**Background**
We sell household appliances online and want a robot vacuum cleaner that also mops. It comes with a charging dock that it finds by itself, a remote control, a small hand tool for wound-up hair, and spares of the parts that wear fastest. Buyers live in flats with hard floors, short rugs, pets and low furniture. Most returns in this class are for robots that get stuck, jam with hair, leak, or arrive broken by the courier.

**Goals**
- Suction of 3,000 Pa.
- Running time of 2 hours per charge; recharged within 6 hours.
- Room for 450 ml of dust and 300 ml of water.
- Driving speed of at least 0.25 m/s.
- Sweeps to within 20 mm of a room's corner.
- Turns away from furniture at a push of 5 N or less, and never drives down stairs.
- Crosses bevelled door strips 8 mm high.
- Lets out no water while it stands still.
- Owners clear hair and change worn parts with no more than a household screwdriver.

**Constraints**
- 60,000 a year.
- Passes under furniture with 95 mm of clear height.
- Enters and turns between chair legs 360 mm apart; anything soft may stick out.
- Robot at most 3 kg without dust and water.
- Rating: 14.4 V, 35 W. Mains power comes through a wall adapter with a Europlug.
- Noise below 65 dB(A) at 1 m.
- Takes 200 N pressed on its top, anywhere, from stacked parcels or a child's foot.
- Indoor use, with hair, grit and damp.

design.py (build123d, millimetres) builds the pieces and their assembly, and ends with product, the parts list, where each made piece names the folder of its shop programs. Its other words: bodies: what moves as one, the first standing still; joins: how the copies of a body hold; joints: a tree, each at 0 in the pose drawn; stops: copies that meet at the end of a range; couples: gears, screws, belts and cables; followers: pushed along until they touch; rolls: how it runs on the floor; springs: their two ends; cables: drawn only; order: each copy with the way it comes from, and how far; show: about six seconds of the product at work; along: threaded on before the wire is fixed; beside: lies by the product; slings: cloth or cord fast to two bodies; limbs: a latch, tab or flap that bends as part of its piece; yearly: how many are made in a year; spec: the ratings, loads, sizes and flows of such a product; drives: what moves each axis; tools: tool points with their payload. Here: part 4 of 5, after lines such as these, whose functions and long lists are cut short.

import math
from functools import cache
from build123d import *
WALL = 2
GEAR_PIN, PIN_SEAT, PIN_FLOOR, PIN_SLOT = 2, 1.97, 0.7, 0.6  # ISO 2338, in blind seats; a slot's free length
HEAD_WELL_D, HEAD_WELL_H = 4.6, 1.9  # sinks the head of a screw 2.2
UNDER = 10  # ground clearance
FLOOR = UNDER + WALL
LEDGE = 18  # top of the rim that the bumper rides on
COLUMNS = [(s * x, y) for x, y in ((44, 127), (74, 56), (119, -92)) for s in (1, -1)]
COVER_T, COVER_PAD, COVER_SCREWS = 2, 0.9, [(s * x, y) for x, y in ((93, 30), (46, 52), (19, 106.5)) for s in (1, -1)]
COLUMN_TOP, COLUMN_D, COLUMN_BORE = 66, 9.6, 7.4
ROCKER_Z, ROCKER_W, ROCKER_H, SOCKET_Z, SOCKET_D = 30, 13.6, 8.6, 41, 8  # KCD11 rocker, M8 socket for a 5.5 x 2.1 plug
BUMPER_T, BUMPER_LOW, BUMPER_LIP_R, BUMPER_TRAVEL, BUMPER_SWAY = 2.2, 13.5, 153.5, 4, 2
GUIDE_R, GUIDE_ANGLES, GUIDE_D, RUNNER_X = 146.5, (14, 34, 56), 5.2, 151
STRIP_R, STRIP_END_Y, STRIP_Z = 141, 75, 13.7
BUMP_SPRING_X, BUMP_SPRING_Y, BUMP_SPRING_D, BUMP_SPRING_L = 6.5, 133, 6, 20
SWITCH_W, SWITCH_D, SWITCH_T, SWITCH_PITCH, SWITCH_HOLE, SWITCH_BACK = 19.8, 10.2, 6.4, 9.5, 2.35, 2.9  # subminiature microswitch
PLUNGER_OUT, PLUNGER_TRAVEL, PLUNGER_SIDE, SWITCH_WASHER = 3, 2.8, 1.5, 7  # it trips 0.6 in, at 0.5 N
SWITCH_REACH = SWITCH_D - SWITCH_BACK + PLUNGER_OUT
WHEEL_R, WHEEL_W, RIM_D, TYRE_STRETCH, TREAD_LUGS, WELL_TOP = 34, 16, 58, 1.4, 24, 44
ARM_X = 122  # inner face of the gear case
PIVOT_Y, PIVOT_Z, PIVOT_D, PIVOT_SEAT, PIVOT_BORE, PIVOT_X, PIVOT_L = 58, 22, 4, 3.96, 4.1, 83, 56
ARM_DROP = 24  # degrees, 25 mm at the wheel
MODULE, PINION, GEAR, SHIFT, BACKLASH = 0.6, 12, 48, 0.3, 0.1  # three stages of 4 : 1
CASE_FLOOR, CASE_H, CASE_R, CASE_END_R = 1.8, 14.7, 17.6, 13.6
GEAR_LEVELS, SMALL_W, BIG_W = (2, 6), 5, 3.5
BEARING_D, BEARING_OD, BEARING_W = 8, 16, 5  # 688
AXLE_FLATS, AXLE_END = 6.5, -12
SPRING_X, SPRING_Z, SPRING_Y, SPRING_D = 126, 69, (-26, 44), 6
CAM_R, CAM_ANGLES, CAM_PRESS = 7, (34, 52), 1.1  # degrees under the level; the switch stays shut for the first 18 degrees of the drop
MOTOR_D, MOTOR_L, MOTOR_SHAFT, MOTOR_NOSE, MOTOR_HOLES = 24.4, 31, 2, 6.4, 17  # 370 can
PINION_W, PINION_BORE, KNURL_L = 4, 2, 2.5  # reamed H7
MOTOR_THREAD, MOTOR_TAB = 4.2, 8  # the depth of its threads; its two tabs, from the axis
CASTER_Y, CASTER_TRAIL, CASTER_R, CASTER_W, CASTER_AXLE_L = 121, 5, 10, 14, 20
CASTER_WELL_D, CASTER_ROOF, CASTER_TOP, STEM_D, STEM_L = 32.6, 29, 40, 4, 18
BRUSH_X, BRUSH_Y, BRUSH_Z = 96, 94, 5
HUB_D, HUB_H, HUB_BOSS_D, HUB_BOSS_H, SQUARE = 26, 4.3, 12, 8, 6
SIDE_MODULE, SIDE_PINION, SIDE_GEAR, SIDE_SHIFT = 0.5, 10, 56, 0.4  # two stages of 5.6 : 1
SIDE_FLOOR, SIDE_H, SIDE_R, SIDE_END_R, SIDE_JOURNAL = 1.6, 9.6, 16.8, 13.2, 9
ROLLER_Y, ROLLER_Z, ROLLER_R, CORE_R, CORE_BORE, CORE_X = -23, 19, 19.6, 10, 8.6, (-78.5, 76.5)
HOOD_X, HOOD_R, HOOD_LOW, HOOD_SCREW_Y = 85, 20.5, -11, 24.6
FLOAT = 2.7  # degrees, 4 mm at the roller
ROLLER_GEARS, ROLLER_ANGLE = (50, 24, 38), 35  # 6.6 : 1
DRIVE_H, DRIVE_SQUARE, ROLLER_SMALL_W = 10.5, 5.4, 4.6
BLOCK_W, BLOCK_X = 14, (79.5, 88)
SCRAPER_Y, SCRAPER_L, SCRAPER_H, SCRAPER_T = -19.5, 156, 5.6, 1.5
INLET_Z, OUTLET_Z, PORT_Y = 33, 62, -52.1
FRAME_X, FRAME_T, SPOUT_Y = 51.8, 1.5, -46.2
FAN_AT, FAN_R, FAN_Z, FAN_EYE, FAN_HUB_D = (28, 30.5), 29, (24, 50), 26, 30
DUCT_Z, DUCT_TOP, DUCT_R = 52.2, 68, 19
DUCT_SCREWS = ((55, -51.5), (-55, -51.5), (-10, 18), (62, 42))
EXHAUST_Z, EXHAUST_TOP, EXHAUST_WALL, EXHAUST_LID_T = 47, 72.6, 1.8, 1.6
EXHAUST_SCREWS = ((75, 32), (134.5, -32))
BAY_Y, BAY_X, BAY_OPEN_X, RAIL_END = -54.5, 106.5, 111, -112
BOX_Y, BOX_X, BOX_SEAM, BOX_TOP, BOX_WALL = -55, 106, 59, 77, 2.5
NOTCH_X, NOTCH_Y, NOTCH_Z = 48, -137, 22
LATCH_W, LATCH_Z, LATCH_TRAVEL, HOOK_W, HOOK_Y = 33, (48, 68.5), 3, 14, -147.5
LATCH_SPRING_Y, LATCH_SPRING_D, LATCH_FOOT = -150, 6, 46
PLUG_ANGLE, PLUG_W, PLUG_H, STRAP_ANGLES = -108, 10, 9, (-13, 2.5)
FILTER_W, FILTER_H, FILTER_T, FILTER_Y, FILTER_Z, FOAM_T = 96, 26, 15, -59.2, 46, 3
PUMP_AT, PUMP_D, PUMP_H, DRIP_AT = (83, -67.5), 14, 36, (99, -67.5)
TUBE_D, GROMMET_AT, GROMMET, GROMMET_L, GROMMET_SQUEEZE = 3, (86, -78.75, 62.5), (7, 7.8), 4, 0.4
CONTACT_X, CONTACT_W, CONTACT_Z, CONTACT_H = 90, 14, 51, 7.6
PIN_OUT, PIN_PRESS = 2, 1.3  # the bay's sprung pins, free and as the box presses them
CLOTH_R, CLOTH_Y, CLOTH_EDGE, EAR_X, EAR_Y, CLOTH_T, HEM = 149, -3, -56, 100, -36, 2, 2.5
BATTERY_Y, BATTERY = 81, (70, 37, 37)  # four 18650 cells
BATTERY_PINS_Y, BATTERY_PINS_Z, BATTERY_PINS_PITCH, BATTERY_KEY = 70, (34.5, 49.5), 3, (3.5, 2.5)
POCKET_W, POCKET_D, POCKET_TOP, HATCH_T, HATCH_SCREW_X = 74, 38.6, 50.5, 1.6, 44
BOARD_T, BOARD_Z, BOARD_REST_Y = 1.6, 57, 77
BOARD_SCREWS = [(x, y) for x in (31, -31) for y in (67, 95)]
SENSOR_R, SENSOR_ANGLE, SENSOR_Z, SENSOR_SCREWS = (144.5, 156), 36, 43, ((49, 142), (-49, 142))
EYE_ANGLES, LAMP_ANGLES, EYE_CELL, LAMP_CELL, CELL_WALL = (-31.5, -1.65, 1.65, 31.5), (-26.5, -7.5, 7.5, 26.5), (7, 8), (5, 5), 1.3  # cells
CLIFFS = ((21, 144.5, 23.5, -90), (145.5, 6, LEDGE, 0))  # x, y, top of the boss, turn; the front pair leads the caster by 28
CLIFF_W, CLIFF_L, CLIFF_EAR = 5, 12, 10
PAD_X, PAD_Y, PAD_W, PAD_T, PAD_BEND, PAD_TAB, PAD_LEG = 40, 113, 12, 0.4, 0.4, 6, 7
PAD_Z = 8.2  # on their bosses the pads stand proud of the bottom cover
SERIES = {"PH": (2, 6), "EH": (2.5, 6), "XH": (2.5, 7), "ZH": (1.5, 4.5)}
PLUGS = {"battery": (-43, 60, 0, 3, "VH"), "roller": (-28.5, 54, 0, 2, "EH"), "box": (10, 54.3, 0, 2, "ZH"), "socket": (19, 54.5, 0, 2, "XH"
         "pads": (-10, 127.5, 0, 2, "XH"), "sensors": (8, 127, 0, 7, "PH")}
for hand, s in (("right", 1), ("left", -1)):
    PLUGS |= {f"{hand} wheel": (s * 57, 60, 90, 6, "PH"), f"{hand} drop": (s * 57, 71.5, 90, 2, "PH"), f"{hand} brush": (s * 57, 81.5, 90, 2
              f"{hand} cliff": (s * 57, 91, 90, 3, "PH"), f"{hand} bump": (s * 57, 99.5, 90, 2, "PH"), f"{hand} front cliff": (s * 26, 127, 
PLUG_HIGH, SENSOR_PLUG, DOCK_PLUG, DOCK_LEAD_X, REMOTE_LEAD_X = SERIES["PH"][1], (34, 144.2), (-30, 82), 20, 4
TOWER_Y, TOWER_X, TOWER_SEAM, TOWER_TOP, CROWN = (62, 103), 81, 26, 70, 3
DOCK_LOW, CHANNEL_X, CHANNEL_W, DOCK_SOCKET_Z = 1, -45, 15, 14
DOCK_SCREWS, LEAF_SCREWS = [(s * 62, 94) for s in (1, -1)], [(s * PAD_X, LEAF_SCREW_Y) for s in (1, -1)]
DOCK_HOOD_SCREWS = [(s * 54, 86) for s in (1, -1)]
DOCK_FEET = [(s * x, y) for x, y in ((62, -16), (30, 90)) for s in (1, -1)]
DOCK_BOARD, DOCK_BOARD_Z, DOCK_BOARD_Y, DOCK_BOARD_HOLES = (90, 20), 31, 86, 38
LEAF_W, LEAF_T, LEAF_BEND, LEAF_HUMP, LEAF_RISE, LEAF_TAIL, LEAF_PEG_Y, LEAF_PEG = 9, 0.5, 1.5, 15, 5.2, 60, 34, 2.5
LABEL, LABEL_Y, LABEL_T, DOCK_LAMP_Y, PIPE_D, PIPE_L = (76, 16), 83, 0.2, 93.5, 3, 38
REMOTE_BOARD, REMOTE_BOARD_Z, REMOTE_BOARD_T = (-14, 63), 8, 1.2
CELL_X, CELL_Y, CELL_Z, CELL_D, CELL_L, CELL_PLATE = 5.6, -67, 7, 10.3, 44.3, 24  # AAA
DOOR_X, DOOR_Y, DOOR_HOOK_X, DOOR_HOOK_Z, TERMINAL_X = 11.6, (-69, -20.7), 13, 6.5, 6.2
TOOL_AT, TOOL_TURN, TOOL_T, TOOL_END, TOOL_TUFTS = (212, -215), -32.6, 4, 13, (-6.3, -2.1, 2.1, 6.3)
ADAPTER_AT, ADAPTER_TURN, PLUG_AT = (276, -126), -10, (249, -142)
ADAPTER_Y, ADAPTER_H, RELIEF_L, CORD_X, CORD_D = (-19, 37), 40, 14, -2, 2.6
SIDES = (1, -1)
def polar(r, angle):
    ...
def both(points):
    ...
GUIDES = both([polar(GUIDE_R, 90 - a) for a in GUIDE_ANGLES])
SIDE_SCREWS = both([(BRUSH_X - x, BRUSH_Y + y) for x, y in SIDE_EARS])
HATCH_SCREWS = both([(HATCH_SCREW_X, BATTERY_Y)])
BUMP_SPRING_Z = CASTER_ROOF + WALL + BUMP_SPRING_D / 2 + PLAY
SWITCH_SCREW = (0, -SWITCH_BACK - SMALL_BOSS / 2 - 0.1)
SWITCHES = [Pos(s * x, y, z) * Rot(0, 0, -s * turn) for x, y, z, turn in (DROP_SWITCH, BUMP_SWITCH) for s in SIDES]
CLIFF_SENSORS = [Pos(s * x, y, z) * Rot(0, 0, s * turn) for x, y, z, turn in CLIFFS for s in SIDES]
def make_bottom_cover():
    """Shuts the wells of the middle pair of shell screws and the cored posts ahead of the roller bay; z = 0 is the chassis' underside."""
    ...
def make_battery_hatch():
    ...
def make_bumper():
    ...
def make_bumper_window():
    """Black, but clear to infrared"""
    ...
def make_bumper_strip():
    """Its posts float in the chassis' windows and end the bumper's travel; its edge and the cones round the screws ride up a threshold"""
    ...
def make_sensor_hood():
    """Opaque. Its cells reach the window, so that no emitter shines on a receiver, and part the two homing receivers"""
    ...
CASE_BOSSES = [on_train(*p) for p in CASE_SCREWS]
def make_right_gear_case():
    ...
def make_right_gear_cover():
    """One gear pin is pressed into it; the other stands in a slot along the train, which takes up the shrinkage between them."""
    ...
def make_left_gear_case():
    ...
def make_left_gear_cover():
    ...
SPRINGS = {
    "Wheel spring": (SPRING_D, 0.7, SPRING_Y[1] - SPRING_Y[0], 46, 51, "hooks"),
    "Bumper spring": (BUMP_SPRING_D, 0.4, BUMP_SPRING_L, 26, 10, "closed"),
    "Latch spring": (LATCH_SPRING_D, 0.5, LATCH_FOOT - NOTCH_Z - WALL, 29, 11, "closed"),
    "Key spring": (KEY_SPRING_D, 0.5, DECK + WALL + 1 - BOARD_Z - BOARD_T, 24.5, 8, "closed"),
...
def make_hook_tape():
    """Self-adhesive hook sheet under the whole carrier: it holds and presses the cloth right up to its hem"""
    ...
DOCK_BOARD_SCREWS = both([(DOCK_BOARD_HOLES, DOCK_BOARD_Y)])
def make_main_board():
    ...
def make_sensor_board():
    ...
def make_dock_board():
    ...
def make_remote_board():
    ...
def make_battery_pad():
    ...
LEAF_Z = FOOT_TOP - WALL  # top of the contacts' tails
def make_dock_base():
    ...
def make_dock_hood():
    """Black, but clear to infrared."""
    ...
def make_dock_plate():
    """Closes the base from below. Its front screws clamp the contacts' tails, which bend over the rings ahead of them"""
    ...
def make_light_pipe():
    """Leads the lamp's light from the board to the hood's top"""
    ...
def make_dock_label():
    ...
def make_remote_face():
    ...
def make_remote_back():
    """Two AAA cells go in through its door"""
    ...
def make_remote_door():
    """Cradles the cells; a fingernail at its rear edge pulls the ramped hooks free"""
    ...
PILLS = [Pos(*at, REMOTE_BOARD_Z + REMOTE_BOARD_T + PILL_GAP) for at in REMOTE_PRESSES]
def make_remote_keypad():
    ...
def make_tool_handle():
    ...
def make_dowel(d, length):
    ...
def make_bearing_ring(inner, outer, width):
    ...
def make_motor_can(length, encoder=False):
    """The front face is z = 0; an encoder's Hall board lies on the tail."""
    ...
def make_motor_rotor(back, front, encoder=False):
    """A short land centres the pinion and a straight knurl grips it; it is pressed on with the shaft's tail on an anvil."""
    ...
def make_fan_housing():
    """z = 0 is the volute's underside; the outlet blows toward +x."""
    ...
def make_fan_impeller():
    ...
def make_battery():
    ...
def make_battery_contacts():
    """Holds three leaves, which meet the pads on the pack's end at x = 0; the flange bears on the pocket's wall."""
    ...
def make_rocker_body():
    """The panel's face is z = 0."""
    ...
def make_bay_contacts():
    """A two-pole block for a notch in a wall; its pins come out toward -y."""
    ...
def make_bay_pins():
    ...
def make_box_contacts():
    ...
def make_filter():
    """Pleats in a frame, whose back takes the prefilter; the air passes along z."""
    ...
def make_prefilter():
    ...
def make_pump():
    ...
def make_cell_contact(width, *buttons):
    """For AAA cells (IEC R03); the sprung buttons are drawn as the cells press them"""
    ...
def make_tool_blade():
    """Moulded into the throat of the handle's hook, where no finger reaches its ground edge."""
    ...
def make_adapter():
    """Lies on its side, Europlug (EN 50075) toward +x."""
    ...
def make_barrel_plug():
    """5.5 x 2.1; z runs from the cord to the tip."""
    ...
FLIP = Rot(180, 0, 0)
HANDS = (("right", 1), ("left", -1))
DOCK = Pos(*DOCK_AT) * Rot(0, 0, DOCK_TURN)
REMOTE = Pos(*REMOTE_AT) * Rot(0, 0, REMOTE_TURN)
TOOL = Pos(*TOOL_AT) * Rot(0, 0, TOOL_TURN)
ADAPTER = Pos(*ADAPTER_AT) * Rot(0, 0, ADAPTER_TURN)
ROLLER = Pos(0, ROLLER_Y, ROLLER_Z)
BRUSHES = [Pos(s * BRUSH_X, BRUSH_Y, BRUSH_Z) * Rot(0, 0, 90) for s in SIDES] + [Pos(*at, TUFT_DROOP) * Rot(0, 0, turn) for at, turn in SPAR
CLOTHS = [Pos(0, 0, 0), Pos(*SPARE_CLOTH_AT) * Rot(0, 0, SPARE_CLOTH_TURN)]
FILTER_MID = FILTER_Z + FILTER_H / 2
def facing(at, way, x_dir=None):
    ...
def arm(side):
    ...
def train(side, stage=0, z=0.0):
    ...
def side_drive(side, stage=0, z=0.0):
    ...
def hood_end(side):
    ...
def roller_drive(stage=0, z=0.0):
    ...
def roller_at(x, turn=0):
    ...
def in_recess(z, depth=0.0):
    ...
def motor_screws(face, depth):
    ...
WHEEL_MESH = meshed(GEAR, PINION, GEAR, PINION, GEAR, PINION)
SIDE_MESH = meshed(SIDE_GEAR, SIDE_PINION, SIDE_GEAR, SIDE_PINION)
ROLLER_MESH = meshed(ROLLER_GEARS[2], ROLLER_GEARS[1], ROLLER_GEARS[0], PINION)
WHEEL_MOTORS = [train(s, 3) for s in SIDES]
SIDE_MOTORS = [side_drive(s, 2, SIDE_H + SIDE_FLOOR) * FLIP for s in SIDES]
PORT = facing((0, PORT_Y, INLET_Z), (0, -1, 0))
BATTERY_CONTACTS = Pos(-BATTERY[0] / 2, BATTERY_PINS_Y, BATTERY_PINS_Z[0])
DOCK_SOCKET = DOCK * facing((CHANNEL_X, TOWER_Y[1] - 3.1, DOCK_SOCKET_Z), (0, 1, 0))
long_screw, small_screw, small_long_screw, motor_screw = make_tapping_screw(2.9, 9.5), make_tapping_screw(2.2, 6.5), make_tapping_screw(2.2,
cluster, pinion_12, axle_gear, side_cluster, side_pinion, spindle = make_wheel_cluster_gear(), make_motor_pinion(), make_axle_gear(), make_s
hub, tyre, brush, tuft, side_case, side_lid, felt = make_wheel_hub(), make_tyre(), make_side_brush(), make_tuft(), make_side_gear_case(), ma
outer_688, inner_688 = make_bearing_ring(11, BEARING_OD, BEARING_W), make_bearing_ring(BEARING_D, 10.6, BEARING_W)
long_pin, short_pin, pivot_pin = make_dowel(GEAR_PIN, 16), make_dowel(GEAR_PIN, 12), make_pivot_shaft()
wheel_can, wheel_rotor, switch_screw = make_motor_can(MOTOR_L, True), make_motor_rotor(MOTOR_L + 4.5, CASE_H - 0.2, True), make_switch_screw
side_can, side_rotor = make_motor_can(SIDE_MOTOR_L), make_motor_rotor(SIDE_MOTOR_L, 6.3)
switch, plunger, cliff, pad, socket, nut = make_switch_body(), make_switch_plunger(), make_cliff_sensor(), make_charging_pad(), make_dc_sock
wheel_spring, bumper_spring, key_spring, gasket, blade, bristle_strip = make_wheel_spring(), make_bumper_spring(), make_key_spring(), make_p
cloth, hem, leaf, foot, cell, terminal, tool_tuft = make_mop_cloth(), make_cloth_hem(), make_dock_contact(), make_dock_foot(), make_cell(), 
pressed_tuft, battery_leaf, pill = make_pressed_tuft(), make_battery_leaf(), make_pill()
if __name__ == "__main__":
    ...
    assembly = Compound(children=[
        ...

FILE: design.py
        *[Pos(*at, COLUMN_TOP - WALL) * FLIP * long_screw for at in COLUMNS],  # Shell screw
        in_recess(ROCKER_Z) * make_rocker_body(),  # Main switch-1
        *[place * socket for place in (in_recess(SOCKET_Z), DOCK_SOCKET)],  # DC socket
        *[place * nut for place in (in_recess(SOCKET_Z, 2 * WALL), DOCK_SOCKET * Pos(0, 0, -2 * WALL - 0.1))],  # Socket nut
        Pos() * make_bumper(),  # Bumper-1
        Pos() * make_bumper_window(),  # Bumper window-1
        Pos() * make_bumper_strip(),  # Bumper strip-1
        *[Pos(*at, STRIP_Z) * FLIP * small_long_screw for at in GUIDES],  # Strip screw
        *[facing((s * BUMP_SPRING_X, BUMP_SPRING_Y, BUMP_SPRING_Z), (0, 1, 0)) * bumper_spring for s in SIDES],  # Bumper spring
        *[place * switch for place in SWITCHES],  # Microswitch
        *[place * Pos(0, -CAM_PRESS * (k < 2)) * plunger for k, place in enumerate(SWITCHES)],  # Microswitch plunger
        *[place * Pos(*SWITCH_SCREW, SWITCH_T) * switch_screw for place in SWITCHES],  # Switch screw
        arm(1) * make_right_gear_case(),  # Right gear case-1
        arm(-1) * make_left_gear_case(),  # Left gear case-1
        arm(1) * make_right_gear_cover(),  # Right gear cover-1
        arm(-1) * make_left_gear_cover(),  # Left gear cover-1
        *[arm(s) * Pos(x, s * y, CASE_H + CASE_FLOOR) * small_screw for s in SIDES for x, y in CASE_BOSSES],  # Case screw
        *[place * wheel_can for place in WHEEL_MOTORS],  # Wheel motor
        *[place * wheel_rotor for place in WHEEL_MOTORS],  # Wheel motor rotor
        *[train(s, 3, CASE_H - 0.2 - PINION_W) * WHEEL_MESH[2] * pinion_12 for s in SIDES],  # Motor pinion
        *[train(s, k + 1, z) * WHEEL_MESH[k] * cluster for s in SIDES for k, z in enumerate(GEAR_LEVELS)],  # Wheel cluster gear
        *[train(s, k, PIN_FLOOR) * long_pin for s in SIDES for k in (1, 2)],  # Wheel gear pin
        *[train(s) * axle_gear for s in SIDES],  # Axle gear
        *[place * outer_688 for place in (train(1, 0, -BEARING_W - 0.5), train(-1, 0, -BEARING_W - 0.5), roller_drive(0, 1 - BEARING_W))],  # Bearing outer ring
        *[place * inner_688 for place in (train(1, 0, -BEARING_W - 0.5), train(-1, 0, -BEARING_W - 0.5), roller_drive(0, 1 - BEARING_W))],  # Bearing inner ring
        *[train(s) * hub for s in SIDES],  # Wheel hub
        *[train(s) * tyre for s in SIDES],  # Tyre
        *[train(s, 0, AXLE_END - WALL) * FLIP * long_screw for s in SIDES],  # Wheel screw
        *[facing((s * PIVOT_X, PIVOT_Y, PIVOT_Z), (s, 0, 0)) * pivot_pin for s in SIDES],  # Pivot shaft
        *[facing((s * SPRING_X, SPRING_Y[0], SPRING_Z), (0, 1, 0)) * wheel_spring for s in SIDES],  # Wheel spring
        Pos(0, CASTER_Y) * make_caster_fork(),  # Caster fork-1
        facing((0, CASTER_Y - CASTER_TRAIL, CASTER_R), (1, 0, 0)) * make_caster_roller(),  # Caster roller-1
        facing((-CASTER_AXLE_L / 2, CASTER_Y - CASTER_TRAIL, CASTER_R), (1, 0, 0)) * make_dowel(GEAR_PIN, CASTER_AXLE_L),  # Caster axle-1
        Pos(0, CASTER_Y, CASTER_TOP + 0.2) * make_caster_stem(),  # Caster stem-1
        *[side_drive(s) * side_case for s in SIDES],  # Side gear case
        *[side_drive(s) * side_lid for s in SIDES],  # Side gear lid
        *[side_drive(s) * spindle for s in SIDES],  # Brush spindle
        *[side_drive(s, 1, SIDE_FLOOR + 0.15) * SIDE_MESH[0] * side_cluster for s in SIDES],  # Side cluster gear
        *[side_drive(s, 2, 4.9) * SIDE_MESH[1] * side_pinion for s in SIDES],  # Side pinion
        *[place * short_pin for place in (side_drive(1, 1, -1.4), side_drive(-1, 1, -1.4), roller_drive(1, PIN_FLOOR))],  # Gear pin
        *[place * side_can for place in SIDE_MOTORS],  # Side motor
        *[place * side_rotor for place in SIDE_MOTORS],  # Side motor rotor
        *[Pos(x, y, LEDGE + SIDE_H + SIDE_FLOOR) * long_screw for x, y in sorted(SIDE_SCREWS, reverse=True)],  # Side drive screw
        *[place * brush for place in BRUSHES],  # Side brush
        *[place * spoke * pressed_tuft for place in BRUSHES[:2] for spoke in BRUSH_ARMS],  # Brush tuft
        *[place * spoke * tuft for place in BRUSHES[2:] for spoke in BRUSH_ARMS],  # Spare brush tuft
        *[place * Pos(0, 0, HUB_BOSS_H) * felt for place in BRUSHES[:2]],  # Felt washer
        *[place * FLIP * small_screw for place in BRUSHES[:2]],  # Brush screw
        ROLLER * make_roller_hood(),  # Roller hood-1
        hood_end(1) * make_roller_end_arm(),  # Roller end arm-1
        hood_end(-1) * make_roller_drive_case(),  # Roller drive case-1
        hood_end(-1) * make_roller_drive_cover(),  # Roller drive cover-1
        *[hood_end(s) * Pos(*at, WALL) * small_screw for s in SIDES for at in HOOD_SCREWS],  # Hood screw
        *[hood_end(-1) * Pos(x, -y, DRIVE_H + CASE_FLOOR) * small_screw for x, y in DRIVE_BOSSES],  # Drive cover screw
        roller_drive(2) * make_motor_can(MOTOR_L),  # Roller motor-1
        roller_drive(2) * make_motor_rotor(MOTOR_L, DRIVE_H - 0.2),  # Roller motor rotor-1
        roller_drive(2, DRIVE_H - 0.2 - PINION_W) * ROLLER_MESH[1] * pinion_12,  # Motor pinion-3
        roller_drive(1, WALL + 0.2) * ROLLER_MESH[0] * make_roller_cluster_gear(),  # Roller cluster gear-1
        roller_drive() * make_roller_gear(),  # Roller gear-1
        *[place * motor_screw for face, depth in (*zip(WHEEL_MOTORS, [CASE_FLOOR] * 2), *zip(SIDE_MOTORS, [SIDE_FLOOR] * 2), (roller_drive(2), WALL)) for place in motor_screws(face, depth)],  # Motor screw
        roller_at(CORE_X[0]) * make_roller_core(),  # Roller core-1
        *[roller_at(CORE_X[0], turn) * blade for turn in (0, 180)],  # Roller blade
        *[roller_at(CORE_X[0], turn) * bristle_strip for turn in (90, 270)],  # Bristle strip
        roller_drive(0, -CORE_X[0] - HOOD_X) * make_roller_drive_cap(),  # Roller drive cap-1
        roller_at(CORE_X[1]) * make_roller_idle_cap(),  # Roller idle cap-1
        roller_at(BLOCK_X[0]) * make_bearing_block(),  # Bearing block-1
        roller_at(BLOCK_X[0]) * make_bearing_ring(6, 9, 4),  # Idle bearing outer ring-1
        roller_at(BLOCK_X[0]) * make_bearing_ring(4, 5.6, 4),  # Idle bearing inner ring-1
        ROLLER * make_roller_guard(),  # Roller guard-1
        ROLLER * facing((0, SCRAPER_Y + SCRAPER_T / 2, HOOD_LOW - WALL), (0, -1, 0)) * make_scraper(),  # Scraper-1
        PORT * Pos(0, 0, -FRAME_T) * make_port_frame(),  # Port frame-1
        PORT * FLIP * make_port_bellows(),  # Port bellows-1
        *[facing((0, PORT_Y, z), (0, -1, 0)) * gasket for z in (INLET_Z, OUTLET_Z)],  # Port gasket
        Pos(*FAN_AT, FAN_Z[0]) * make_fan_mount(),  # Fan mount-1
        Pos(*FAN_AT, FAN_Z[0]) * make_fan_housing(),  # Fan-1
        Pos(*FAN_AT, FAN_Z[0]) * make_fan_impeller(),  # Fan impeller-1
        Pos(*FAN_AT, FAN_Z[1]) * make_fan_gasket(),  # Fan gasket-1
        Pos() * make_duct(),  # Duct-1
        Pos() * make_duct_lid(),  # Duct lid-1
        *[Pos(*at, DUCT_Z + WALL) * small_screw for at in DUCT_SCREWS],  # Duct screw
        Pos() * make_exhaust_duct(),  # Exhaust duct-1
        Pos() * make_exhaust_lid(),  # Exhaust lid-1
        *[Pos(*at, EXHAUST_Z + EXHAUST_WALL) * small_screw for at in EXHAUST_SCREWS],  # Exhaust screw
        Pos(0, 0, BOARD_Z) * make_main_board(),  # Main board-1
        Pos(0, 0, SENSOR_Z) * make_sensor_board(),  # Sensor board-1
        Pos(0, 0, SENSOR_Z + BOARD_T) * make_sensor_hood(),  # Sensor hood-1
        *[Pos(*at, BOARD_Z + BOARD_T) * small_screw for at in BOARD_SCREWS],  # Board screw
        *[Pos(*at, SENSOR_Z + BOARD_T + CELL_WALL) * small_long_screw for at in SENSOR_SCREWS],  # Sensor screw
        *[place * cliff for place in CLIFF_SENSORS],  # Cliff sensor
        *[place * Pos(0, -CLIFF_EAR, 1.5) * small_screw for place in CLIFF_SENSORS],  # Cliff screw
        *[Pos(s * PAD_X, PAD_Y, PAD_Z) * pad for s in SIDES],  # Charging pad
        Pos(0, BATTERY_Y, FLOOR) * make_battery(),  # Battery-1
        BATTERY_CONTACTS * make_battery_contacts(),  # Battery contacts-1
        *[BATTERY_CONTACTS * Pos(0, k * BATTERY_PINS_PITCH) * battery_leaf for k in (-1, 0, 1)],  # Battery leaf
        Pos(0, BATTERY_Y, POCKET_TOP - 2) * make_battery_pad(),  # Battery pad-1
        Pos(0, 0, UNDER) * make_bottom_cover(),  # Bottom cover-1
        *[Pos(*at, UNDER - COVER_T + HEAD_WELL_H) * FLIP * small_screw for at in COVER_SCREWS],  # Cover screw
        Pos(0, 0, UNDER) * make_battery_hatch(),  # Battery hatch-1
        *[Pos(*at, UNDER) * FLIP * small_screw for at in HATCH_SCREWS],  # Hatch screw
        Pos(CONTACT_X, BAY_Y, CONTACT_Z) * make_bay_contacts(),  # Bay contacts-1
        Pos(CONTACT_X, BAY_Y + PIN_PRESS, CONTACT_Z) * make_bay_pins(),  # Bay pins-1
        Pos() * make_box_tub(),  # Box tub-1
        Pos() * make_box_lid(),  # Box lid-1
        Pos() * make_dust_lid(),  # Dust lid-1
        Pos() * make_latch(),  # Latch-1
        Pos(0, LATCH_SPRING_Y, NOTCH_Z + WALL) * make_latch_spring(),  # Latch spring-1
        Rot(0, 0, PLUG_ANGLE) * make_fill_plug(),  # Fill plug-1
        Pos(0, 0, BOX_TOP - DUST_LID_T - FOAM_T) * make_dust_lid_seal(),  # Dust lid seal-1
        FLAP * make_inlet_flap(),  # Inlet flap-1
        facing((0, FILTER_Y, FILTER_MID), (0, -1, 0)) * make_filter(),  # HEPA filter-1
        facing((0, FILTER_Y, FILTER_MID), (0, 1, 0)) * make_filter_gasket(),  # Filter gasket-1
        facing((0, FILTER_Y - FILTER_T, FILTER_MID), (0, 1, 0)) * make_prefilter(),  # Prefilter-1
        facing(GROMMET_AT, (0, 1, 0)) * make_tube_grommet(),  # Tube grommet-1
        Pos(*PUMP_AT, FLOOR) * make_pump(),  # Water pump-1
        Pos(CONTACT_X, BAY_Y - PIN_OUT + PIN_PRESS, CONTACT_Z) * make_box_contacts(),  # Box contacts-1
        Pos() * make_mop_carrier(),  # Mop carrier-1
        Pos(0, 0, CLOTH_T) * make_hook_tape(),  # Hook tape-1
        *[place * cloth for place in CLOTHS],  # Mop cloth
        *[place * hem for place in CLOTHS],  # Cloth hem
        DOCK * make_dock_base(),  # Dock base-1
        DOCK * make_dock_hood(),  # Dock hood-1
        DOCK * make_dock_plate(),  # Dock plate-1
        DOCK * Pos(0, 0, DOCK_BOARD_Z) * make_dock_board(),  # Dock board-1
        *[DOCK * Pos(s * PAD_X, 0, LEAF_Z - LEAF_T) * Rot(0, 0, 90) * leaf for s in SIDES],  # Dock contact
        *[DOCK * Pos(*at, DOCK_BOARD_Z + BOARD_T) * small_screw for at in DOCK_BOARD_SCREWS],  # Dock screw
        *[DOCK * Pos(*at, z) * FLIP * small_screw for holes, z in ((LEAF_SCREWS + DOCK_SCREWS, DOCK_LOW + HEAD_WELL_H), (DOCK_HOOD_SCREWS, TOWER_SEAM - WALL)) for at in holes],  # Dock screw
        *[DOCK * Pos(*at) * foot for at in DOCK_FEET],  # Dock foot
        DOCK * Pos(0, LABEL_Y, TOWER_TOP + CROWN) * make_dock_label(),  # Dock label-1
        DOCK * Pos(0, DOCK_LAMP_Y, TOWER_TOP + CROWN) * make_light_pipe(),  # Light pipe-1
        REMOTE * make_remote_back(),  # Remote back-1
        REMOTE * make_remote_face(),  # Remote face-1
        REMOTE * make_remote_keypad(),  # Remote keypad-1
        *[REMOTE * place * pill for place in PILLS],  # Carbon pill
        REMOTE * Pos(0, 0, REMOTE_BOARD_Z) * make_remote_board(),  # Remote board-1
        *[REMOTE * facing((s * CELL_X, CELL_Y + CELL_L * (s < 0), CELL_Z), (0, s, 0)) * cell for s in SIDES],  # Remote cell
        REMOTE * facing((0, CELL_Y - 1, CELL_Z), (0, 1, 0)) * make_cell_contact(CELL_PLATE, *both([(CELL_X, 0)])),  # Cell bridge-1
        *[REMOTE * facing((s * TERMINAL_X, CELL_Y + CELL_L + 1, CELL_Z), (0, -1, 0)) * terminal for s in SIDES],  # Cell terminal
        REMOTE * make_remote_door(),  # Remote door-1
        TOOL * make_tool_handle(),  # Tool handle-1
        *[TOOL * facing((x, -8.5, TOOL_T / 2), (0, -1, 0)) * tool_tuft for x in TOOL_TUFTS],  # Tool tuft
        TOOL * make_tool_blade(),  # Tool blade-1
        ADAPTER * make_adapter(),  # Adapter-1
        facing((*PLUG_AT, 4.5), (0, 1, 0)) * Rot(0, 4, 0) * make_barrel_plug(),  # Barrel plug-1
    ])


# ---------------------------------------------------------------- the product
def n(piece, *numbers):
    return [f"{piece}-{k}" for k in numbers or (1,)]


def one(*pieces):
    return [f"{piece}-1" for piece in pieces]


def at(place, *point):
    return list((place * Pos(*point)).position)


def along(place, *way):
    return list(Vector(at(place, *way)) - place.position)


def made(material, finish, **more):
    return {"material": material, "finish": finish, **more}


def unit(name, finish, material, grams, **more):
    return {"bought": name, "finish": finish, "material": material, "grams": grams, **more}


def motor(name, grams):
    holes = [{"male": False, "d": 2.5, "pitch": 0.45, "from": [0, s * MOTOR_HOLES / 2, 0], "to": [0, s * MOTOR_HOLES / 2, -MOTOR_THREAD]} for s in SIDES]
    return unit(name, "zinc steel", "steel", grams, threads=holes), unit(name, "steel", "steel", 0.7)


BLACK, SATIN, SMOKE, WHITE = "#1c1c20 plastic", "#24242a plastic", "#4a4a56 plastic", "white plastic"
POM = "acetal (POM)"
pieces = {
    **{name: made("ABS", BLACK) for name in (
        "Chassis", "Top shell", "Right panel", "Left panel", "Bumper", "Bumper strip", "Bottom cover", "Battery hatch", "Right gear case", "Left gear case", "Wheel hub",
        "Roller hood", "Roller end arm", "Roller drive case", "Roller core", "Roller guard", "Port frame", "Duct", "Duct lid", "Exhaust duct", "Exhaust lid", "Sensor hood", "Mop carrier",
        "Dock base", "Dock plate", "Remote back", "Remote face", "Remote door")},
    "Top plate": made("ABS", SATIN),
    **{name: made("PC", "#121216 plastic") for name in ("Key strip", "Bumper window", "Dock hood")},
    **{name: made("PC", SMOKE) for name in ("Box tub", "Box lid", "Dust lid")},
    "Latch": made("ABS", "#a9adbd plastic"),
    **{name: made(POM, WHITE) for name in ("Wheel cluster gear", "Side cluster gear", "Roller cluster gear")},
    **{name: made("PA6", "#e6e0cc plastic") for name in ("Axle gear", "Brush spindle", "Roller gear")},
    **{name: made(POM, BLACK) for name in ("Right gear cover", "Left gear cover", "Side gear case", "Side gear lid", "Roller drive cover", "Caster fork", "Roller drive cap", "Roller idle cap", "Bearing block")},
    "Caster roller": made("PA6", WHITE),
    "Side brush": made("TPE", "#1c1c20 rubber"),
    "Tool handle": made("ABS", "#2a8fe0 plastic"),
    "Tyre": made("TPE", "#3a3a3c rubber"),
    "Roller blade": made("TPE", "#8a8a8e rubber"),
    "Fan mount": made("silicone", "black rubber"),
    "Tube grommet": made("silicone", "white rubber"),
    "Fill plug": made("silicone", "#8c8c98 rubber"),
    "Remote keypad": made("silicone", "#101012 rubber"),
    **{name: made("rubber", "black rubber") for name in ("Scraper", "Port bellows", "Inlet flap")},
    **{name: made("foam", "black foam") for name in ("Port gasket", "Fan gasket", "Battery pad", "Prefilter", "Filter gasket", "Dust lid seal")},
    "Felt washer": made("felt", "grey felt"),
    "Mop cloth": made("fabric", "#b4bdd8 fabric"),
    "Hook tape": made("fabric", "white fabric"),
    "Dock label": made("PET", "#f0e014 plastic"),
    **{name: made("brass C360", "brass") for name in ("Motor pinion", "Side pinion")},
    "Caster stem": made("cold-heading steel C10C", "zinc steel"),
    "Charging pad": made("brass C260", "nickel"),
    "Dock contact": made("phosphor bronze", "nickel", flexible=True),
    **{name: made("stainless steel 304" if name == "Latch spring" else "spring steel", "steel") for name in SPRINGS},
    **{name: made("FR4", "green") for name in ("Main board", "Sensor board", "Dock board", "Remote board")},
}
for name, piece in pieces.items():
    piece["folder"] = name.lower().replace(" ", "_")
pieces |= {name: {"bought": "TAPPING 2.9x9.5"} for name in ("Shell screw", "Wheel screw", "Side drive screw")}
pieces |= {name: {"bought": "TAPPING 2.2x6.5"} for name in ("Case screw", "Brush screw", "Hood screw", "Drive cover screw", "Duct screw", "Exhaust screw", "Board screw", "Cliff screw", "Hatch screw", "Cover screw", "Dock screw")}
pieces |= dict(zip(("Wheel motor", "Wheel motor rotor"), motor("DC motor 370, 12 V 0.5 A 5100 rpm 4 mN m, with Hall encoder", 58)))
pieces |= dict(zip(("Side motor", "Side motor rotor"), motor("DC motor 320, 12 V 0.15 A 4700 rpm 1.3 mN m, with PTC", 30)))
pieces |= dict(zip(("Roller motor", "Roller motor rotor"), motor("DC motor 370, 12 V 0.7 A 7900 rpm 7 mN m, with PTC", 55)))
MICROSWITCH, BLOWER, MAINS = "subminiature microswitch 30 V 0.1 A, 0.5 N, long overtravel", "brushless fan motor with centrifugal impeller and driver, 14.4 V 18 W 26000 rpm 3000 Pa", "wall adapter, 19 V 0.6 A out, with cord and 5.5 x 2.1 plug"
PACK_CONTACTS, PUMP_CONTACTS, TUFT = "battery connector with leaf springs, 3 poles, 10 A each", "spring contact connector, 2 poles, 1 A, 2 mm stroke", "tuft of nylon bristles"
pieces |= {
    **{name: {"bought": "TAPPING 2.2x9.5"} for name in ("Strip screw", "Sensor screw")},
    "Motor screw": {"bought": "ISO7045 M2.5x5"},  # with a thread-locking patch
    "Wheel gear pin": {"bought": "ISO2338 2x16"},
    "Gear pin": {"bought": "ISO2338 2x12"},
    "Caster axle": {"bought": "ISO2338 2x20"},
    "Pivot shaft": unit("knurled pin with head 4 x 56", "steel", "steel", 5.9),
    "Switch screw": unit("washer-head thread-forming screw 2.2 x 6.5", "zinc steel", "steel", 0.4, threads=[{"male": True, "d": 2.2, "pitch": -1, "from": [0, 0, 0], "to": [0, 0, -6.5]}]),
    "Bearing outer ring": {"bought": "BEARING 688"},
    "Bearing inner ring": {"bought": "BEARING 688"},
    "Idle bearing outer ring": {"bought": "BEARING 684"},
    "Idle bearing inner ring": {"bought": "BEARING 684"},
    "DC socket": {"bought": "JACK 5.5x2.1"},
    "Remote cell": {"bought": "CELL AAA"},
    "Socket nut": unit("panel nut M8 x 1", "nickel", "brass", 0.6, threads=[{"male": False, "d": 8, "pitch": 1, "from": [0, 0, 0], "to": [0, 0, 2]}]),
    "Main switch": unit("rocker switch KCD11, 3 A", BLACK, "PA6", 2),
    "Microswitch": unit(MICROSWITCH, BLACK, "PA6", 1.5),
    "Microswitch plunger": unit(MICROSWITCH, "red plastic", "PA6", 0.1),
    "Fan": unit(BLOWER, BLACK, "PBT", 115),
    "Fan impeller": unit(BLOWER, WHITE, "PBT", 30),
    "Battery": unit("Li-ion battery pack 4S1P 18650, 14.4 V 2600 mAh, with protection, thermistor and contact pads", "#2060c8 plastic", "Li-ion", 205),
    "Battery contacts": unit(PACK_CONTACTS, BLACK, "PA6", 1),
    "Battery leaf": unit(PACK_CONTACTS, "nickel", "phosphor bronze", 0.07, flexible=True),
    "Cliff sensor": unit("infrared reflective cliff sensor module 3.3 V", BLACK, "PC", 2),
    "Bay contacts": unit(PUMP_CONTACTS, BLACK, "PA6", 0.8),
    "Bay pins": unit(PUMP_CONTACTS, "brass", "brass", 0.2),
    "Box contacts": unit("contact pad connector, 2 poles, 1 A", BLACK, "PA6", 1),
    "Water pump": unit("micro diaphragm pump 5 V 0.5 W with check valve, sprung to hold 1 kPa", WHITE, "POM", 16),
    "HEPA filter": unit("HEPA filter element 96 x 26 x 15", WHITE, "paper", 9),
    **{name: unit(TUFT, "#202226 plastic", "nylon bristles", 0.4) for name in ("Brush tuft", "Spare brush tuft")},
    "Tool tuft": unit(TUFT, "#161618 plastic", "nylon bristles", 0.1),
    "Bristle strip": unit("strip brush with nylon bristles", "#303034 plastic", "nylon bristles", 4),
    "Tool blade": unit("thread cutter blade", "steel", "stainless steel", 0.1),
    "Carbon pill": unit("conductive carbon pill 3 x 0.5 for keypads", "black rubber", "silicone", 0.005),
    "Cloth hem": unit("overlock hem, polyester thread", "#a8c4e6 fabric", "fabric", 1.5),
    "Light pipe": unit("light pipe 3 x 38 with head and crush ribs", "clear", "PC", 0.3),
    "Dock foot": unit("self-adhesive rubber pad 10 x 1", "black rubber", "rubber", 0.1),
    "Cell bridge": unit("barbed spring contact, double", "nickel", "spring steel", 0.5),
    "Cell terminal": unit("barbed spring contact, single", "nickel", "spring steel", 0.25),
    "Adapter": unit(MAINS, BLACK, "ABS", 100),
    "Barrel plug": unit(MAINS, BLACK, "PVC", 5),
}

UP, DOWN, AHEAD, BEHIND, ACROSS = [0, 0, 1], [0, 0, -1], [0, 1, 0], [0, -1, 0], [1, 0, 0]
bodies, joints, joins, couples, stops, followers, springs, drives = {"chassis": one("Chassis")}, [], [], [], [], [], [], []


def link(name, copies, kind, on, point, axis, **more):
    bodies[name] = copies
    joints.append({"name": name, "type": kind, "on": on, "moves": name, "at": list(point), "axis": axis, **more})


def gears(follows, drive, ratio, follower, driver):
    couples.append({"follows": follows, "drive": drive, "ratio": -ratio, "between": [follower, driver]})


def join(how, *pairs):
    joins.extend([a, b, how] for a, b in pairs)


def put(copies, way=None, travel=30, **more):
    return {"put": copies, **({"from": list(way), "travel": travel} if way else {}), **more}


def group(name, *steps):
    return {"group": name, "steps": list(steps)}


modules = []

for k, (hand, s) in enumerate(HANDS, 1):
    case, cover = f"{hand.title()} gear case-1", f"{hand.title()} gear cover-1"
    outboard, inboard = [s, 0, 0], [-s, 0, 0]
    second, first = n("Wheel cluster gear", 2 * k - 1, 2 * k)
    pins, case_screws, wheel_motor_screws, side_motor_screws = n("Wheel gear pin", 2 * k - 1, 2 * k), n("Case screw", 3 * k - 2, 3 * k - 1, 3 * k), n("Motor screw", 2 * k - 1, 2 * k), n("Motor screw", 2 * k + 3, 2 * k + 4)
    c = lambda piece: f"{piece}-{k}"
    # wheel module
    link(f"{hand} arm", [case, cover, c("Wheel motor"), c("Bearing outer ring"), *pins, *case_screws, *wheel_motor_screws], "hinge", "chassis", (s * ARM_X, PIVOT_Y, PIVOT_Z), ACROSS, range=[0, ARM_DROP], lifted=True)
    link(f"{hand} wheel", [c("Axle gear"), c("Bearing inner ring"), c("Wheel hub"), c("Tyre"), c("Wheel screw")], "hinge", f"{hand} arm", train(s, 0, -WHEEL_W / 2).position, ACROSS)
    link(f"{hand} second gear", [second], "hinge", f"{hand} arm", train(s, 1, 6).position, ACROSS)
    link(f"{hand} first gear", [first], "hinge", f"{hand} arm", train(s, 2, 10).position, ACROSS)
    link(f"{hand} wheel rotor", [c("Wheel motor rotor"), c("Motor pinion")], "hinge", f"{hand} arm", train(s, 3).position, ACROSS)
    gears(f"{hand} second gear", f"{hand} wheel", GEAR / PINION, second, c("Axle gear"))
    gears(f"{hand} first gear", f"{hand} second gear", GEAR / PINION, first, second)
    gears(f"{hand} wheel rotor", f"{hand} first gear", GEAR / PINION, c("Motor pinion"), first)
    drives.append({"joint": f"{hand} wheel", "by": [c("Wheel motor"), c("Wheel motor rotor")], "rated": 0.19, "peak": 0.5, "speed": 480, "brake": False})
    stops += [{"joint": f"{hand} arm", "at": end, "between": [case, stop]} for end, stop in ((0, "Top shell-1"), (ARM_DROP, "Chassis-1"))]
    springs.append({"copy": c("Wheel spring"), "from": ["chassis", [s * SPRING_X, SPRING_Y[0], SPRING_Z]], "to": [f"{hand} arm", [s * SPRING_X, SPRING_Y[1], SPRING_Z]]})
    join("press", (c("Bearing outer ring"), case), (c("Bearing inner ring"), c("Axle gear")), (c("Tyre"), c("Wheel hub")), (c("Motor pinion"), c("Wheel motor rotor")), (c("Pivot shaft"), "Chassis-1"), (pins[0], cover), *((p, case) for p in pins))
    modules.append(group(f"{hand} wheel module",
        put([case]), put([c("Bearing outer ring"), c("Bearing inner ring")], inboard), put([c("Wheel motor"), c("Wheel motor rotor")], inboard), put(wheel_motor_screws, outboard),
        put([c("Motor pinion")], outboard), put([*pins, c("Axle gear")], outboard, 40), put([second], outboard), put([first], outboard), put([cover], outboard), put(case_screws, outboard),
        group(f"{hand} wheel", put([c("Wheel hub")]), put([c("Tyre")], outboard)), put([f"@{hand} wheel"], inboard), put([c("Wheel screw")], inboard)))
    # wheel-drop and bump switches
    for name, number, travel, pusher in (("drop", k, [0, CAM_PRESS], case), ("bump", k + 2, [-PLUNGER_TRAVEL, 0], "Bumper-1")):
        place = SWITCHES[number - 1]
        link(f"{hand} {name} switch", n("Microswitch plunger", number), "slide", "chassis", at(place, 0, SWITCH_REACH - 4, SWITCH_T / 2), along(place, *AHEAD), range=travel)
        followers.append({"joint": f"{hand} {name} switch", "between": [f"Microswitch plunger-{number}", pusher], "toward": 1})
    springs.append({"copy": c("Bumper spring"), "from": ["chassis", [s * BUMP_SPRING_X, BUMP_SPRING_Y, BUMP_SPRING_Z]], "to": ["bumper", [s * BUMP_SPRING_X, BUMP_SPRING_Y + BUMP_SPRING_L, BUMP_SPRING_Z]]})
    # side brush
    link(f"{hand} brush", [c("Brush spindle"), c("Side brush"), c("Felt washer"), c("Brush screw"), *n("Brush tuft", 3 * k - 2, 3 * k - 1, 3 * k)], "hinge", "chassis", side_drive(s).position, UP)
    link(f"{hand} brush gear", [c("Side cluster gear")], "hinge", "chassis", side_drive(s, 1, 5).position, UP)
    link(f"{hand} brush rotor", [c("Side motor rotor"), c("Side pinion")], "hinge", "chassis", SIDE_MOTORS[k - 1].position, UP)
    gears(f"{hand} brush gear", f"{hand} brush", SIDE_GEAR / SIDE_PINION, c("Side cluster gear"), c("Brush spindle"))
    gears(f"{hand} brush rotor", f"{hand} brush gear", SIDE_GEAR / SIDE_PINION, c("Side pinion"), c("Side cluster gear"))
    drives.append({"joint": f"{hand} brush", "by": [c("Side motor"), c("Side motor rotor")], "rated": 0.03, "peak": 0.1, "speed": 900, "brake": False})
    join("press", (c("Gear pin"), c("Side gear case")), (c("Side pinion"), c("Side motor rotor")), (c("Charging pad"), "Chassis-1"))
    modules.append(group(f"{hand} side drive",
        put([c("Side gear case")]), put([c("Gear pin"), c("Brush spindle")], UP), put([c("Side cluster gear")], UP),
        group(f"{hand} side motor", put([c("Side gear lid")]), put([c("Side motor"), c("Side motor rotor")], UP), put([*side_motor_screws, c("Side pinion")], DOWN)), put([f"@{hand} side motor"], UP)))
for k in range(1, 5):
    tufts = n("Brush tuft", 3 * k - 2, 3 * k - 1, 3 * k) if k < 3 else n("Spare brush tuft", 3 * k - 8, 3 * k - 7, 3 * k - 6)
    join("overmould", *((f"Side brush-{k}", t) for t in tufts))
    modules.append(group(f"brush {k}", put(tufts), put(n("Side brush", k), UP)))

link("caster swivel", one("Caster fork", "Caster stem", "Caster axle"), "hinge", "chassis", (0, CASTER_Y, CASTER_ROOF + 5), UP)
link("caster roller", one("Caster roller"), "hinge", "caster swivel", (0, CASTER_Y - CASTER_TRAIL, CASTER_R), ACROSS)
link("roller frame", [*one("Roller hood", "Roller end arm", "Roller drive case", "Roller drive cover", "Roller motor", "Bearing block", "Idle bearing outer ring", "Roller guard", "Scraper"),
                      "Bearing outer ring-3", "Gear pin-3", *n("Hood screw", 1, 2, 3, 4), *n("Drive cover screw", 1, 2), *n("Motor screw", 9, 10)], "hinge", "chassis", (0, PIVOT_Y, PIVOT_Z), [-1, 0, 0], range=[0, FLOAT])
link("roller", [*one("Roller gear", "Roller core", "Roller drive cap", "Roller idle cap", "Idle bearing inner ring"), "Bearing inner ring-3", *n("Roller blade", 1, 2), *n("Bristle strip", 1, 2)], "hinge", "roller frame", ROLLER.position, ACROSS)
link("roller gear", one("Roller cluster gear"), "hinge", "roller frame", roller_drive(1, 6).position, ACROSS)
link("roller rotor", ["Roller motor rotor-1", "Motor pinion-3"], "hinge", "roller frame", roller_drive(2).position, ACROSS)
link("fan", one("Fan impeller"), "hinge", "chassis", (*FAN_AT, FAN_Z[0]), UP)
# The bumper also shifts 2 sideways and swings in its windows, so that a slanting hit trips the nearer switch; its joint is the straight stroke alone
link("bumper", [*one("Bumper", "Bumper window", "Bumper strip", "Sensor board", "Sensor hood"), *n("Strip screw", *range(1, 7)), *n("Sensor screw", 1, 2)], "slide", "chassis", (0, GUIDE_R, LEDGE), BEHIND, range=[0, BUMPER_TRAVEL])
link("box", one("Box tub", "Box lid", "Dust lid", "Dust lid seal", "Fill plug", "Inlet flap", "HEPA filter", "Filter gasket", "Prefilter", "Tube grommet", "Water pump", "Box contacts", "Latch spring", "Mop carrier", "Hook tape", "Mop cloth", "Cloth hem"), "slide", "chassis", (0, -100, BOX_SEAM), BEHIND,
     range=[0, 110], comes_out=True, after={"latch": LATCH_TRAVEL})
link("latch", one("Latch"), "slide", "box", (0, LATCH_SPRING_Y, BOX_SEAM), DOWN, range=[0, LATCH_TRAVEL])
link("pump contacts", one("Bay pins"), "slide", "chassis", (CONTACT_X, BAY_Y + 1, CONTACT_Z + CONTACT_H / 2), BEHIND, range=[0, PIN_PRESS])
followers.append({"joint": "pump contacts", "between": one("Bay pins", "Box contacts"), "toward": 1})
gears("roller gear", "roller", ROLLER_GEARS[2] / ROLLER_GEARS[1], "Roller cluster gear-1", "Roller gear-1")
gears("roller rotor", "roller gear", ROLLER_GEARS[0] / PINION, "Motor pinion-3", "Roller cluster gear-1")
drives += [{"joint": "roller", "by": one("Roller motor", "Roller motor rotor"), "rated": 0.04, "peak": 0.12, "speed": 7200, "brake": False},
           {"joint": "fan", "by": one("Fan", "Fan impeller"), "rated": 0.0045, "peak": 0.008, "speed": 156000, "brake": False}]
stops += [{"joint": joint, "at": end, "between": one(a, b)} for joint, end, a, b in (
    ("roller frame", 0, "Roller end arm", "Chassis"), ("roller frame", FLOAT, "Roller hood", "Duct"), ("bumper", 0, "Bumper strip", "Chassis"), ("bumper", BUMPER_TRAVEL, "Bumper strip", "Chassis"),
    ("latch", 0, "Latch", "Box lid"), ("latch", LATCH_TRAVEL, "Latch", "Box tub"),
    ("box", 0, "Box tub", "Chassis"))]
springs.append({"copy": "Latch spring-1", "from": ["box", [0, LATCH_SPRING_Y, NOTCH_Z + WALL]], "to": ["latch", [0, LATCH_SPRING_Y, LATCH_FOOT]]})
join("press", one("Caster stem", "Caster fork"), ("Bearing outer ring-3", "Roller drive case-1"), ("Bearing inner ring-3", "Roller gear-1"), ("Gear pin-3", "Roller drive case-1"), ("Gear pin-3", "Roller drive cover-1"),
     ("Motor pinion-3", "Roller motor rotor-1"), one("Roller drive cap", "Roller core"), one("Roller idle cap", "Roller core"), one("Idle bearing inner ring", "Roller idle cap"), one("Idle bearing outer ring", "Bearing block"),
     one("Fan mount", "Chassis"), one("Fan", "Fan mount"), one("Dust lid seal", "Box lid"), one("Fill plug", "Box lid"), one("Prefilter", "HEPA filter"),
     one("Light pipe", "Dock hood"), *((c, "Remote back-1") for c in [*n("Cell terminal", 1, 2), "Cell bridge-1"]))
join("press", *((c, "Tool handle-1") for c in n("Tool tuft", 1, 2, 3, 4)))  # each tuft is driven in with a wire anchor
pills = n("Carbon pill", *range(1, len(PILLS) + 1))
join("overmould", one("Tool handle", "Tool blade"), *(("Remote keypad-1", pill) for pill in pills))
join("solder", *((spring, "Main board-1") for spring in n("Key spring", 1, 2)))
join("snap", one("Roller guard", "Roller hood"), one("Scraper", "Roller guard"), one("Caster axle", "Caster fork"), one("Mop carrier", "Box tub"), one("Main switch", "Right panel"), one("Remote door", "Remote back"))
join("weld", one("Box lid", "Box tub"), one("Duct lid", "Duct"), one("Exhaust lid", "Exhaust duct"), one("Bumper window", "Bumper"), one("Remote face", "Remote back"))
join("glue", one("Top plate", "Top shell"), one("Key strip", "Top plate"), one("Port gasket", "Port frame"), one("Port bellows", "Port frame"), one("Inlet flap", "Box tub"),
     ("Port gasket-2", "Duct-1"), one("Fan gasket", "Fan"), one("Battery pad", "Chassis"), one("Hook tape", "Mop carrier"), one("Bay contacts", "Chassis"), one("Box contacts", "Box tub"),
     one("Battery contacts", "Chassis"), one("Filter gasket", "HEPA filter"), one("Dust lid seal", "Dust lid"), one("Dock label", "Dock hood"), *((c, "Dock plate-1") for c in n("Dock foot", 1, 2, 3, 4)))
join("sew", one("Cloth hem", "Mop cloth"), ("Cloth hem-2", "Mop cloth-2"))
join("sew", one("Mop cloth", "Hook tape"))  # hook and loop: the cloth peels off for washing


RED, BLACK_WIRE, TUBE = "red rubber", "black rubber", "white rubber"
CORES = [RED, BLACK_WIRE, "yellow rubber", "blue rubber", "grey rubber", "green rubber", "orange rubber"]


def lead(d, finishes, corners, body="chassis", end_body=None, place=Pos(), poles=None):
    """A bundle with a core of diameter d for each finish, through rounded corners. With end_body its last two bends hang free; with poles the cores fan out to these in the first bend."""
    spread = d / 2 / math.sin(math.pi / len(finishes)) if len(finishes) > 1 else 0
    path = [Vector(at(place, *c)) for c in corners]
    ways = [(b - a).normalized() for a, b in zip(path, path[1:])]
    side = (poles[0] - poles[-1]).normalized() if poles else Plane(path[0], z_dir=ways[0]).x_dir
    through = [(path[0], ways[0], side)]
    for corner, before, after in zip(path[1:], ways, ways[1:]):
        angle = before.get_angle(after)
        reach = (3.2 * d + spread) * math.tan(math.radians(angle) / 2)
        through.append((corner - before * reach, before, side))
        side = side.rotate(Axis((0, 0, 0), before.cross(after)), angle)
        through.append((corner + after * reach, after, side))
    through.append((path[-1], ways[-1], side))
    if poles:
        through[1:3] = [(path[1] + ways[1] * min(14, (through[3][0] - path[1]).length), *through[2][1:])]
    through = [p for p, q in zip(through, [None, *through]) if q is None or (p[0] - q[0]).length > 0.5]
    cores = []
    for k, finish in enumerate(finishes):
        u, v = polar(spread, 360 * k / len(finishes))
        points = [[body, list(p + side * u + way.cross(side) * v), list(way)] for p, way, side in through]
        if poles:
            points[0][1] = list(poles[k])
        if end_body:
            points[-4:] = [[end_body, *points[-1][1:]]]
        cores.append({"d": d, "finish": finish, "through": points})
    return cores


def plug_poles(name):
    """Where the cores leave one of the main board's plugs."""
    x, y, turn, count, series = PLUGS[name]
    pitch, high = SERIES[series]
    return [Vector(x, y, BOARD_Z + BOARD_T + high) + polar(pitch * (k - (count - 1) / 2), turn) for k in range(count)]


def from_plug(name, d, high, *corners, side=1, **more):
    (x, y), poles = PLUGS[name][:2], plug_poles(name)
    return lead(d, CORES[:len(poles)], [(x, y, poles[0].Z), (x, y, high), *((side * c[0], c[1], c[2] if len(c) > 2 else high) for c in corners)], poles=poles, **more)


def forked(name, d, high, corners, *ends, **more):
    """A lead from a plug whose cores part after their common corners, each to a tab of its own."""
    return [from_plug(name, d, high, *corners, *end, **more)[k] for k, end in enumerate(ends)]


# Rails and loads
#   VBAT 14.4 V (16.8 full), 2.4 A at work and 7.3 A with every motor stalled: battery > 10 A leaves in its pocket > "battery" plug (10 A) > 8 A fuse > a 45 A MOSFET, which the main switch turns on through the "switch" lead > main board.
#   VIN 19 V 0.6 A: adapter > dock socket > dock board > dock contacts > charging pads > "pads" leads, or the side socket > "socket" lead; then the charger and the battery.
#   The charger is a CN3704 that runs from VIN alone: it precharges a flat pack, gives 0.55 A up to 16.8 V, stops when the pack is full, and watches its thermistor.
#   5 V 0.5 A from a buck converter, for the pump; 3.3 V 0.3 A from a regulator, for controller, gyroscope, radio, encoders and sensors.
#   Wheel motors (1.5 A stalled): a DRV8870 bridge each, with the encoder's two signals in the 6-pole "wheel" lead. The bridges brake by shorting.
#   Brush motors (0.5 A), roller motor (2 A) and pump (0.1 A): a low-side MOSFET and flyback diode each; "brush", "roller" and "box" leads.
#   Each brush motor has its red core on the rear tab; the two drives lie half a turn apart, so the brushes turn opposed.
#   Box in or out: a divider on the pump's return reads 3 V through the "box" lead and the resting pump, and 0 V without the box; then the drives and the fan stay off.
#   The controller holds the 12 V motors at that voltage by PWM, reads each one's current at a shunt, and stops in a jam; a PTC in each brush and roller motor backs it up.
#   Fan (1.25 A): its own driver; VBAT, ground, PWM and speed in the "fan" lead. The controller slows it when the whole robot would pass 35 W.
#   Drop and bump switches, cliff sensors and the sensor board: controller inputs; the leads of those names. The main switch cuts all drives.
cables = []
for hand, s in HANDS:
    pole, pin = [RED if s > 0 else BLACK_WIRE], plug_poles("pads")[s < 0]
    cables += [
        *from_plug(f"{hand} wheel", 0.9, 72.5, (66, 80), (88, 80), (88, 80, 47.5), (88, 63.6, 47.5), side=s, end_body=f"{hand} arm"),
        *forked(f"{hand} brush", 1, 70, [], *([(76, y), (76, y, 52), (64, y, 52)] for y in (BRUSH_Y - MOTOR_TAB, BRUSH_Y + MOTOR_TAB)), side=s),
        *forked(f"{hand} drop", 0.8, 69.5, [(66, 66), (66, 66, 14.5), (64.5, 52, 14.5), (76, 39.6, 14.5)],
                [(97, 39.6, 14.5), (101, 39.6, 22.5), (119.2, 39.6, 22.5), (119.2, 39.6, 16.5)], [(103.4, 39.6, 14.5)], side=s),
        *from_plug(f"{hand} cliff", 0.8, 72, (100, 91), (132, 56), CLIFFS[1][:2], (*CLIFFS[1][:2], CLIFFS[1][2] + 4), side=s),
        *forked(f"{hand} bump", 0.8, 69.5, [], *([tab, (*tab, 24.5)] for tab in ((63.5, 115), (51.7, 125.3))), side=s),
        *from_plug(f"{hand} front cliff", 0.8, 69.5, (26, 135.2), (26, 135.2, 35), (*CLIFFS[0][:2], 35), (*CLIFFS[0][:2], CLIFFS[0][2] + 4), side=s),
        *lead(1.2, pole, [tuple(pin), (pin.X, pin.Y, 70.5), (pin.X, 136, 70.5), (pin.X, 136, 43 - s), (s * 34, PAD_Y, 43 - s), (s * 34, PAD_Y, PAD_Z + PAD_LEG)]),
        *lead(1.2, pole, [(s * PAD_X, LEAF_TAIL, LEAF_Z - 0.8), (s * PAD_X, LEAF_TAIL + 4, LEAF_Z - 0.8), (s * 28, 71, LEAF_Z - 0.8), (s * 28, 71, 44), (s * DOCK_LEAD_X, DOCK_PLUG[1], 44), (s * DOCK_LEAD_X, DOCK_PLUG[1], DOCK_BOARD_Z + BOARD_T)], "kit", place=DOCK),
        *lead(0.6, pole, [(s * REMOTE_LEAD_X, y, z) for y, z in ((CELL_Y + CELL_L + 1, 9.5), (-19, 9.5), (-17, 5.5), (REMOTE_BOARD[0] + 2, 5.5), (REMOTE_BOARD[0] + 2, REMOTE_BOARD_Z))], "kit", place=REMOTE),
    ]
cables += [
    *lead(1.8, CORES[:3], [(PLUGS["battery"][0], y, 62.5) for y in (47, 33)] + [(-48, 33, 42), (-48, BATTERY_PINS_Y, 42), (-BATTERY[0] / 2 - 5, BATTERY_PINS_Y, 42)]),
    *forked("switch", 1, 73, [(60, 4), (60, -40, 66.5), (67, -52.6, 66.5), (108, -52.6, 66.5)], *([(*tab, 66.5), (*tab, ROCKER_Z + 1.8)] for tab in ((118, -71.8), (121.6, -66.3)))),
    *from_plug("socket", 1.1, 73, (56.5, 0), (56.5, -40, 70.5), (65, -52.6, 70.5), (109, -52.6, 70.5), (121.2, -70, 70.5), (121.2, -70, SOCKET_Z + 3.3)),
    *from_plug("box", 0.8, 73, (53, -5), (53, -40, 62.5), (63, -52.6, 62.5), (CONTACT_X, -52.6, 62.5), (CONTACT_X, -52.6, CONTACT_Z + CONTACT_H)),
    *from_plug("fan", 1.1, 72, (52, 25), (52, 25, FAN_Z[1])),
    *forked("roller", 1.3, 71, [(-34, 24)], *([(-34, y), (-34, y, z), (-51.5, y, z)] for y, z in ((12, 33.5), (3, 47.5))), end_body="roller frame"),
    *from_plug("sensors", 0.8, 71, (19, 137), (*SENSOR_PLUG, 61), (*SENSOR_PLUG, SENSOR_Z + BOARD_T + PLUG_HIGH), end_body="bumper"),
    *lead(0.8, CORES[:2], [(87.5, -71.5, FLOOR + PUMP_H), (87.5, -71.5, 55), (CONTACT_X, BOX_Y - 3.2, 55)], "box"),
    *lead(1.1, CORES[:2], [(CHANNEL_X, TOWER_Y[1] - 16, DOCK_SOCKET_Z), (CHANNEL_X, 71, DOCK_SOCKET_Z), (-24, 71, DOCK_SOCKET_Z), (-24, 71, 47), (*DOCK_PLUG, 47), (*DOCK_PLUG, DOCK_BOARD_Z + BOARD_T + PLUG_HIGH)], "kit", place=DOCK),
    # Water: tank > suction tube > pump > delivery tube > the carrier's gutter. The silicone tubes sit on the pump's barbs, and are listed as cables
    *lead(TUBE_D, [TUBE], [(GROMMET_AT[0], y, z) for y, z in ((-92, FLOOR + 1), (-92, GROMMET_AT[2]), (PUMP_AT[1], GROMMET_AT[2]), (PUMP_AT[1], FLOOR + PUMP_H + 4))], "box"),
    *lead(2.9, [TUBE], [(80, PUMP_AT[1], FLOOR + PUMP_H + 4), (80, PUMP_AT[1], 72), (*DRIP_AT, 72), (*DRIP_AT, UNDER - 1)], "box"),
]
# The adapter's cord lies in a tied hank.
hank = [(CORD_X, ADAPTER_Y[0] - RELIEF_L, ADAPTER_H / 2), (1, -45, 14), (14, -55, 4), (34, -56, 1.4), (47, -42, 1.4), (44, -22, 1.4)]
for k in range(4):
    z, upper, lower = 1.4 + CORD_D * k, Vector(42 - 3 * k, 8), Vector(25 - 3 * k, -39 + k)
    hank += [(28, -11, z), *((*tuple(upper + polar(8.5, a))[:2], z) for a in (190, 115, 35, -45)), (29, -12, z + CORD_D / 2)]
    hank += [(*tuple(lower + polar(8.5, a))[:2], z + CORD_D / 2) for a in (-10, -90, -170, 120)][: 4 if k < 3 else 0]
hank += [(17, -38, 12), (1, -43, 5), (-16, -37, 2), at(ADAPTER.inverse(), *PLUG_AT, 4.5)]
hank = [Vector(at(ADAPTER, *point)) for point in hank]
ways = [Vector(along(ADAPTER, 0, -1, 0)), *((b - a).normalized() for a, b in zip(hank, hank[2:])), Vector(AHEAD)]
cables.append({"d": CORD_D, "finish": BLACK_WIRE, "through": [["kit", list(point), list(way)] for point, way in zip(hank, ways)]})
waist = ADAPTER * Pos(28.5, -11.5, 6.6) * Rot(0, 0, -20)
cables.append({"d": 1, "finish": BLACK_WIRE, "through": [["kit", at(waist, 4.6 * x, a / 200, 6 * z), along(waist, -z, 0, x)] for a in range(-270, 451, 45) for x, z in [polar(1, a)]]})

dock_back, recess_out = along(DOCK, 0, 1, 0), along(in_recess(0), 0, 0, 1)
robot = [
    put(one("Chassis")),
    put([*n("Charging pad", 1, 2), "Battery pad-1"], DOWN, 50), put(["Battery contacts-1", *n("Battery leaf", 1, 2, 3)], path=[[6, 0, 0], [0, 0, -50]]),
    put([*n("Cliff sensor", 1, 2, 3, 4), "Fan mount-1"], UP, 70), put(one("Bay contacts", "Bay pins"), UP, 70), put(n("Cliff screw", 1, 2, 3, 4), UP, 70),
    *(put([f"Microswitch-{k}", f"Microswitch plunger-{k}"], UP, 70) for k in range(1, 5)), put(n("Switch screw", 1, 2, 3, 4), UP, 70),
    group("caster", put(one("Caster fork")), group("caster wheel", put(one("Caster roller")), put(one("Caster axle"), ACROSS)), put(["@caster wheel"], DOWN)), put(["@caster"], DOWN), put(one("Caster stem"), UP, 50),
    group("roller unit",
          put(one("Roller drive case")), put(["Bearing outer ring-3", "Bearing inner ring-3"], ACROSS), put(one("Roller motor", "Roller motor rotor"), ACROSS), put(n("Motor screw", 9, 10), [-1, 0, 0]),
          put(one("Roller hood"), ACROSS), put(one("Roller end arm"), ACROSS), put(n("Hood screw", 1, 2), ACROSS), put([*n("Hood screw", 3, 4), "Motor pinion-3", "Gear pin-3", "Roller gear-1"], [-1, 0, 0]),
          put(one("Roller cluster gear"), [-1, 0, 0]), put(one("Roller drive cover"), [-1, 0, 0]), put(n("Drive cover screw", 1, 2), [-1, 0, 0]),
          group("port", put(one("Port frame")), put(one("Port bellows"), AHEAD), put(one("Port gasket"), BEHIND)), put(["@port"], BEHIND)),
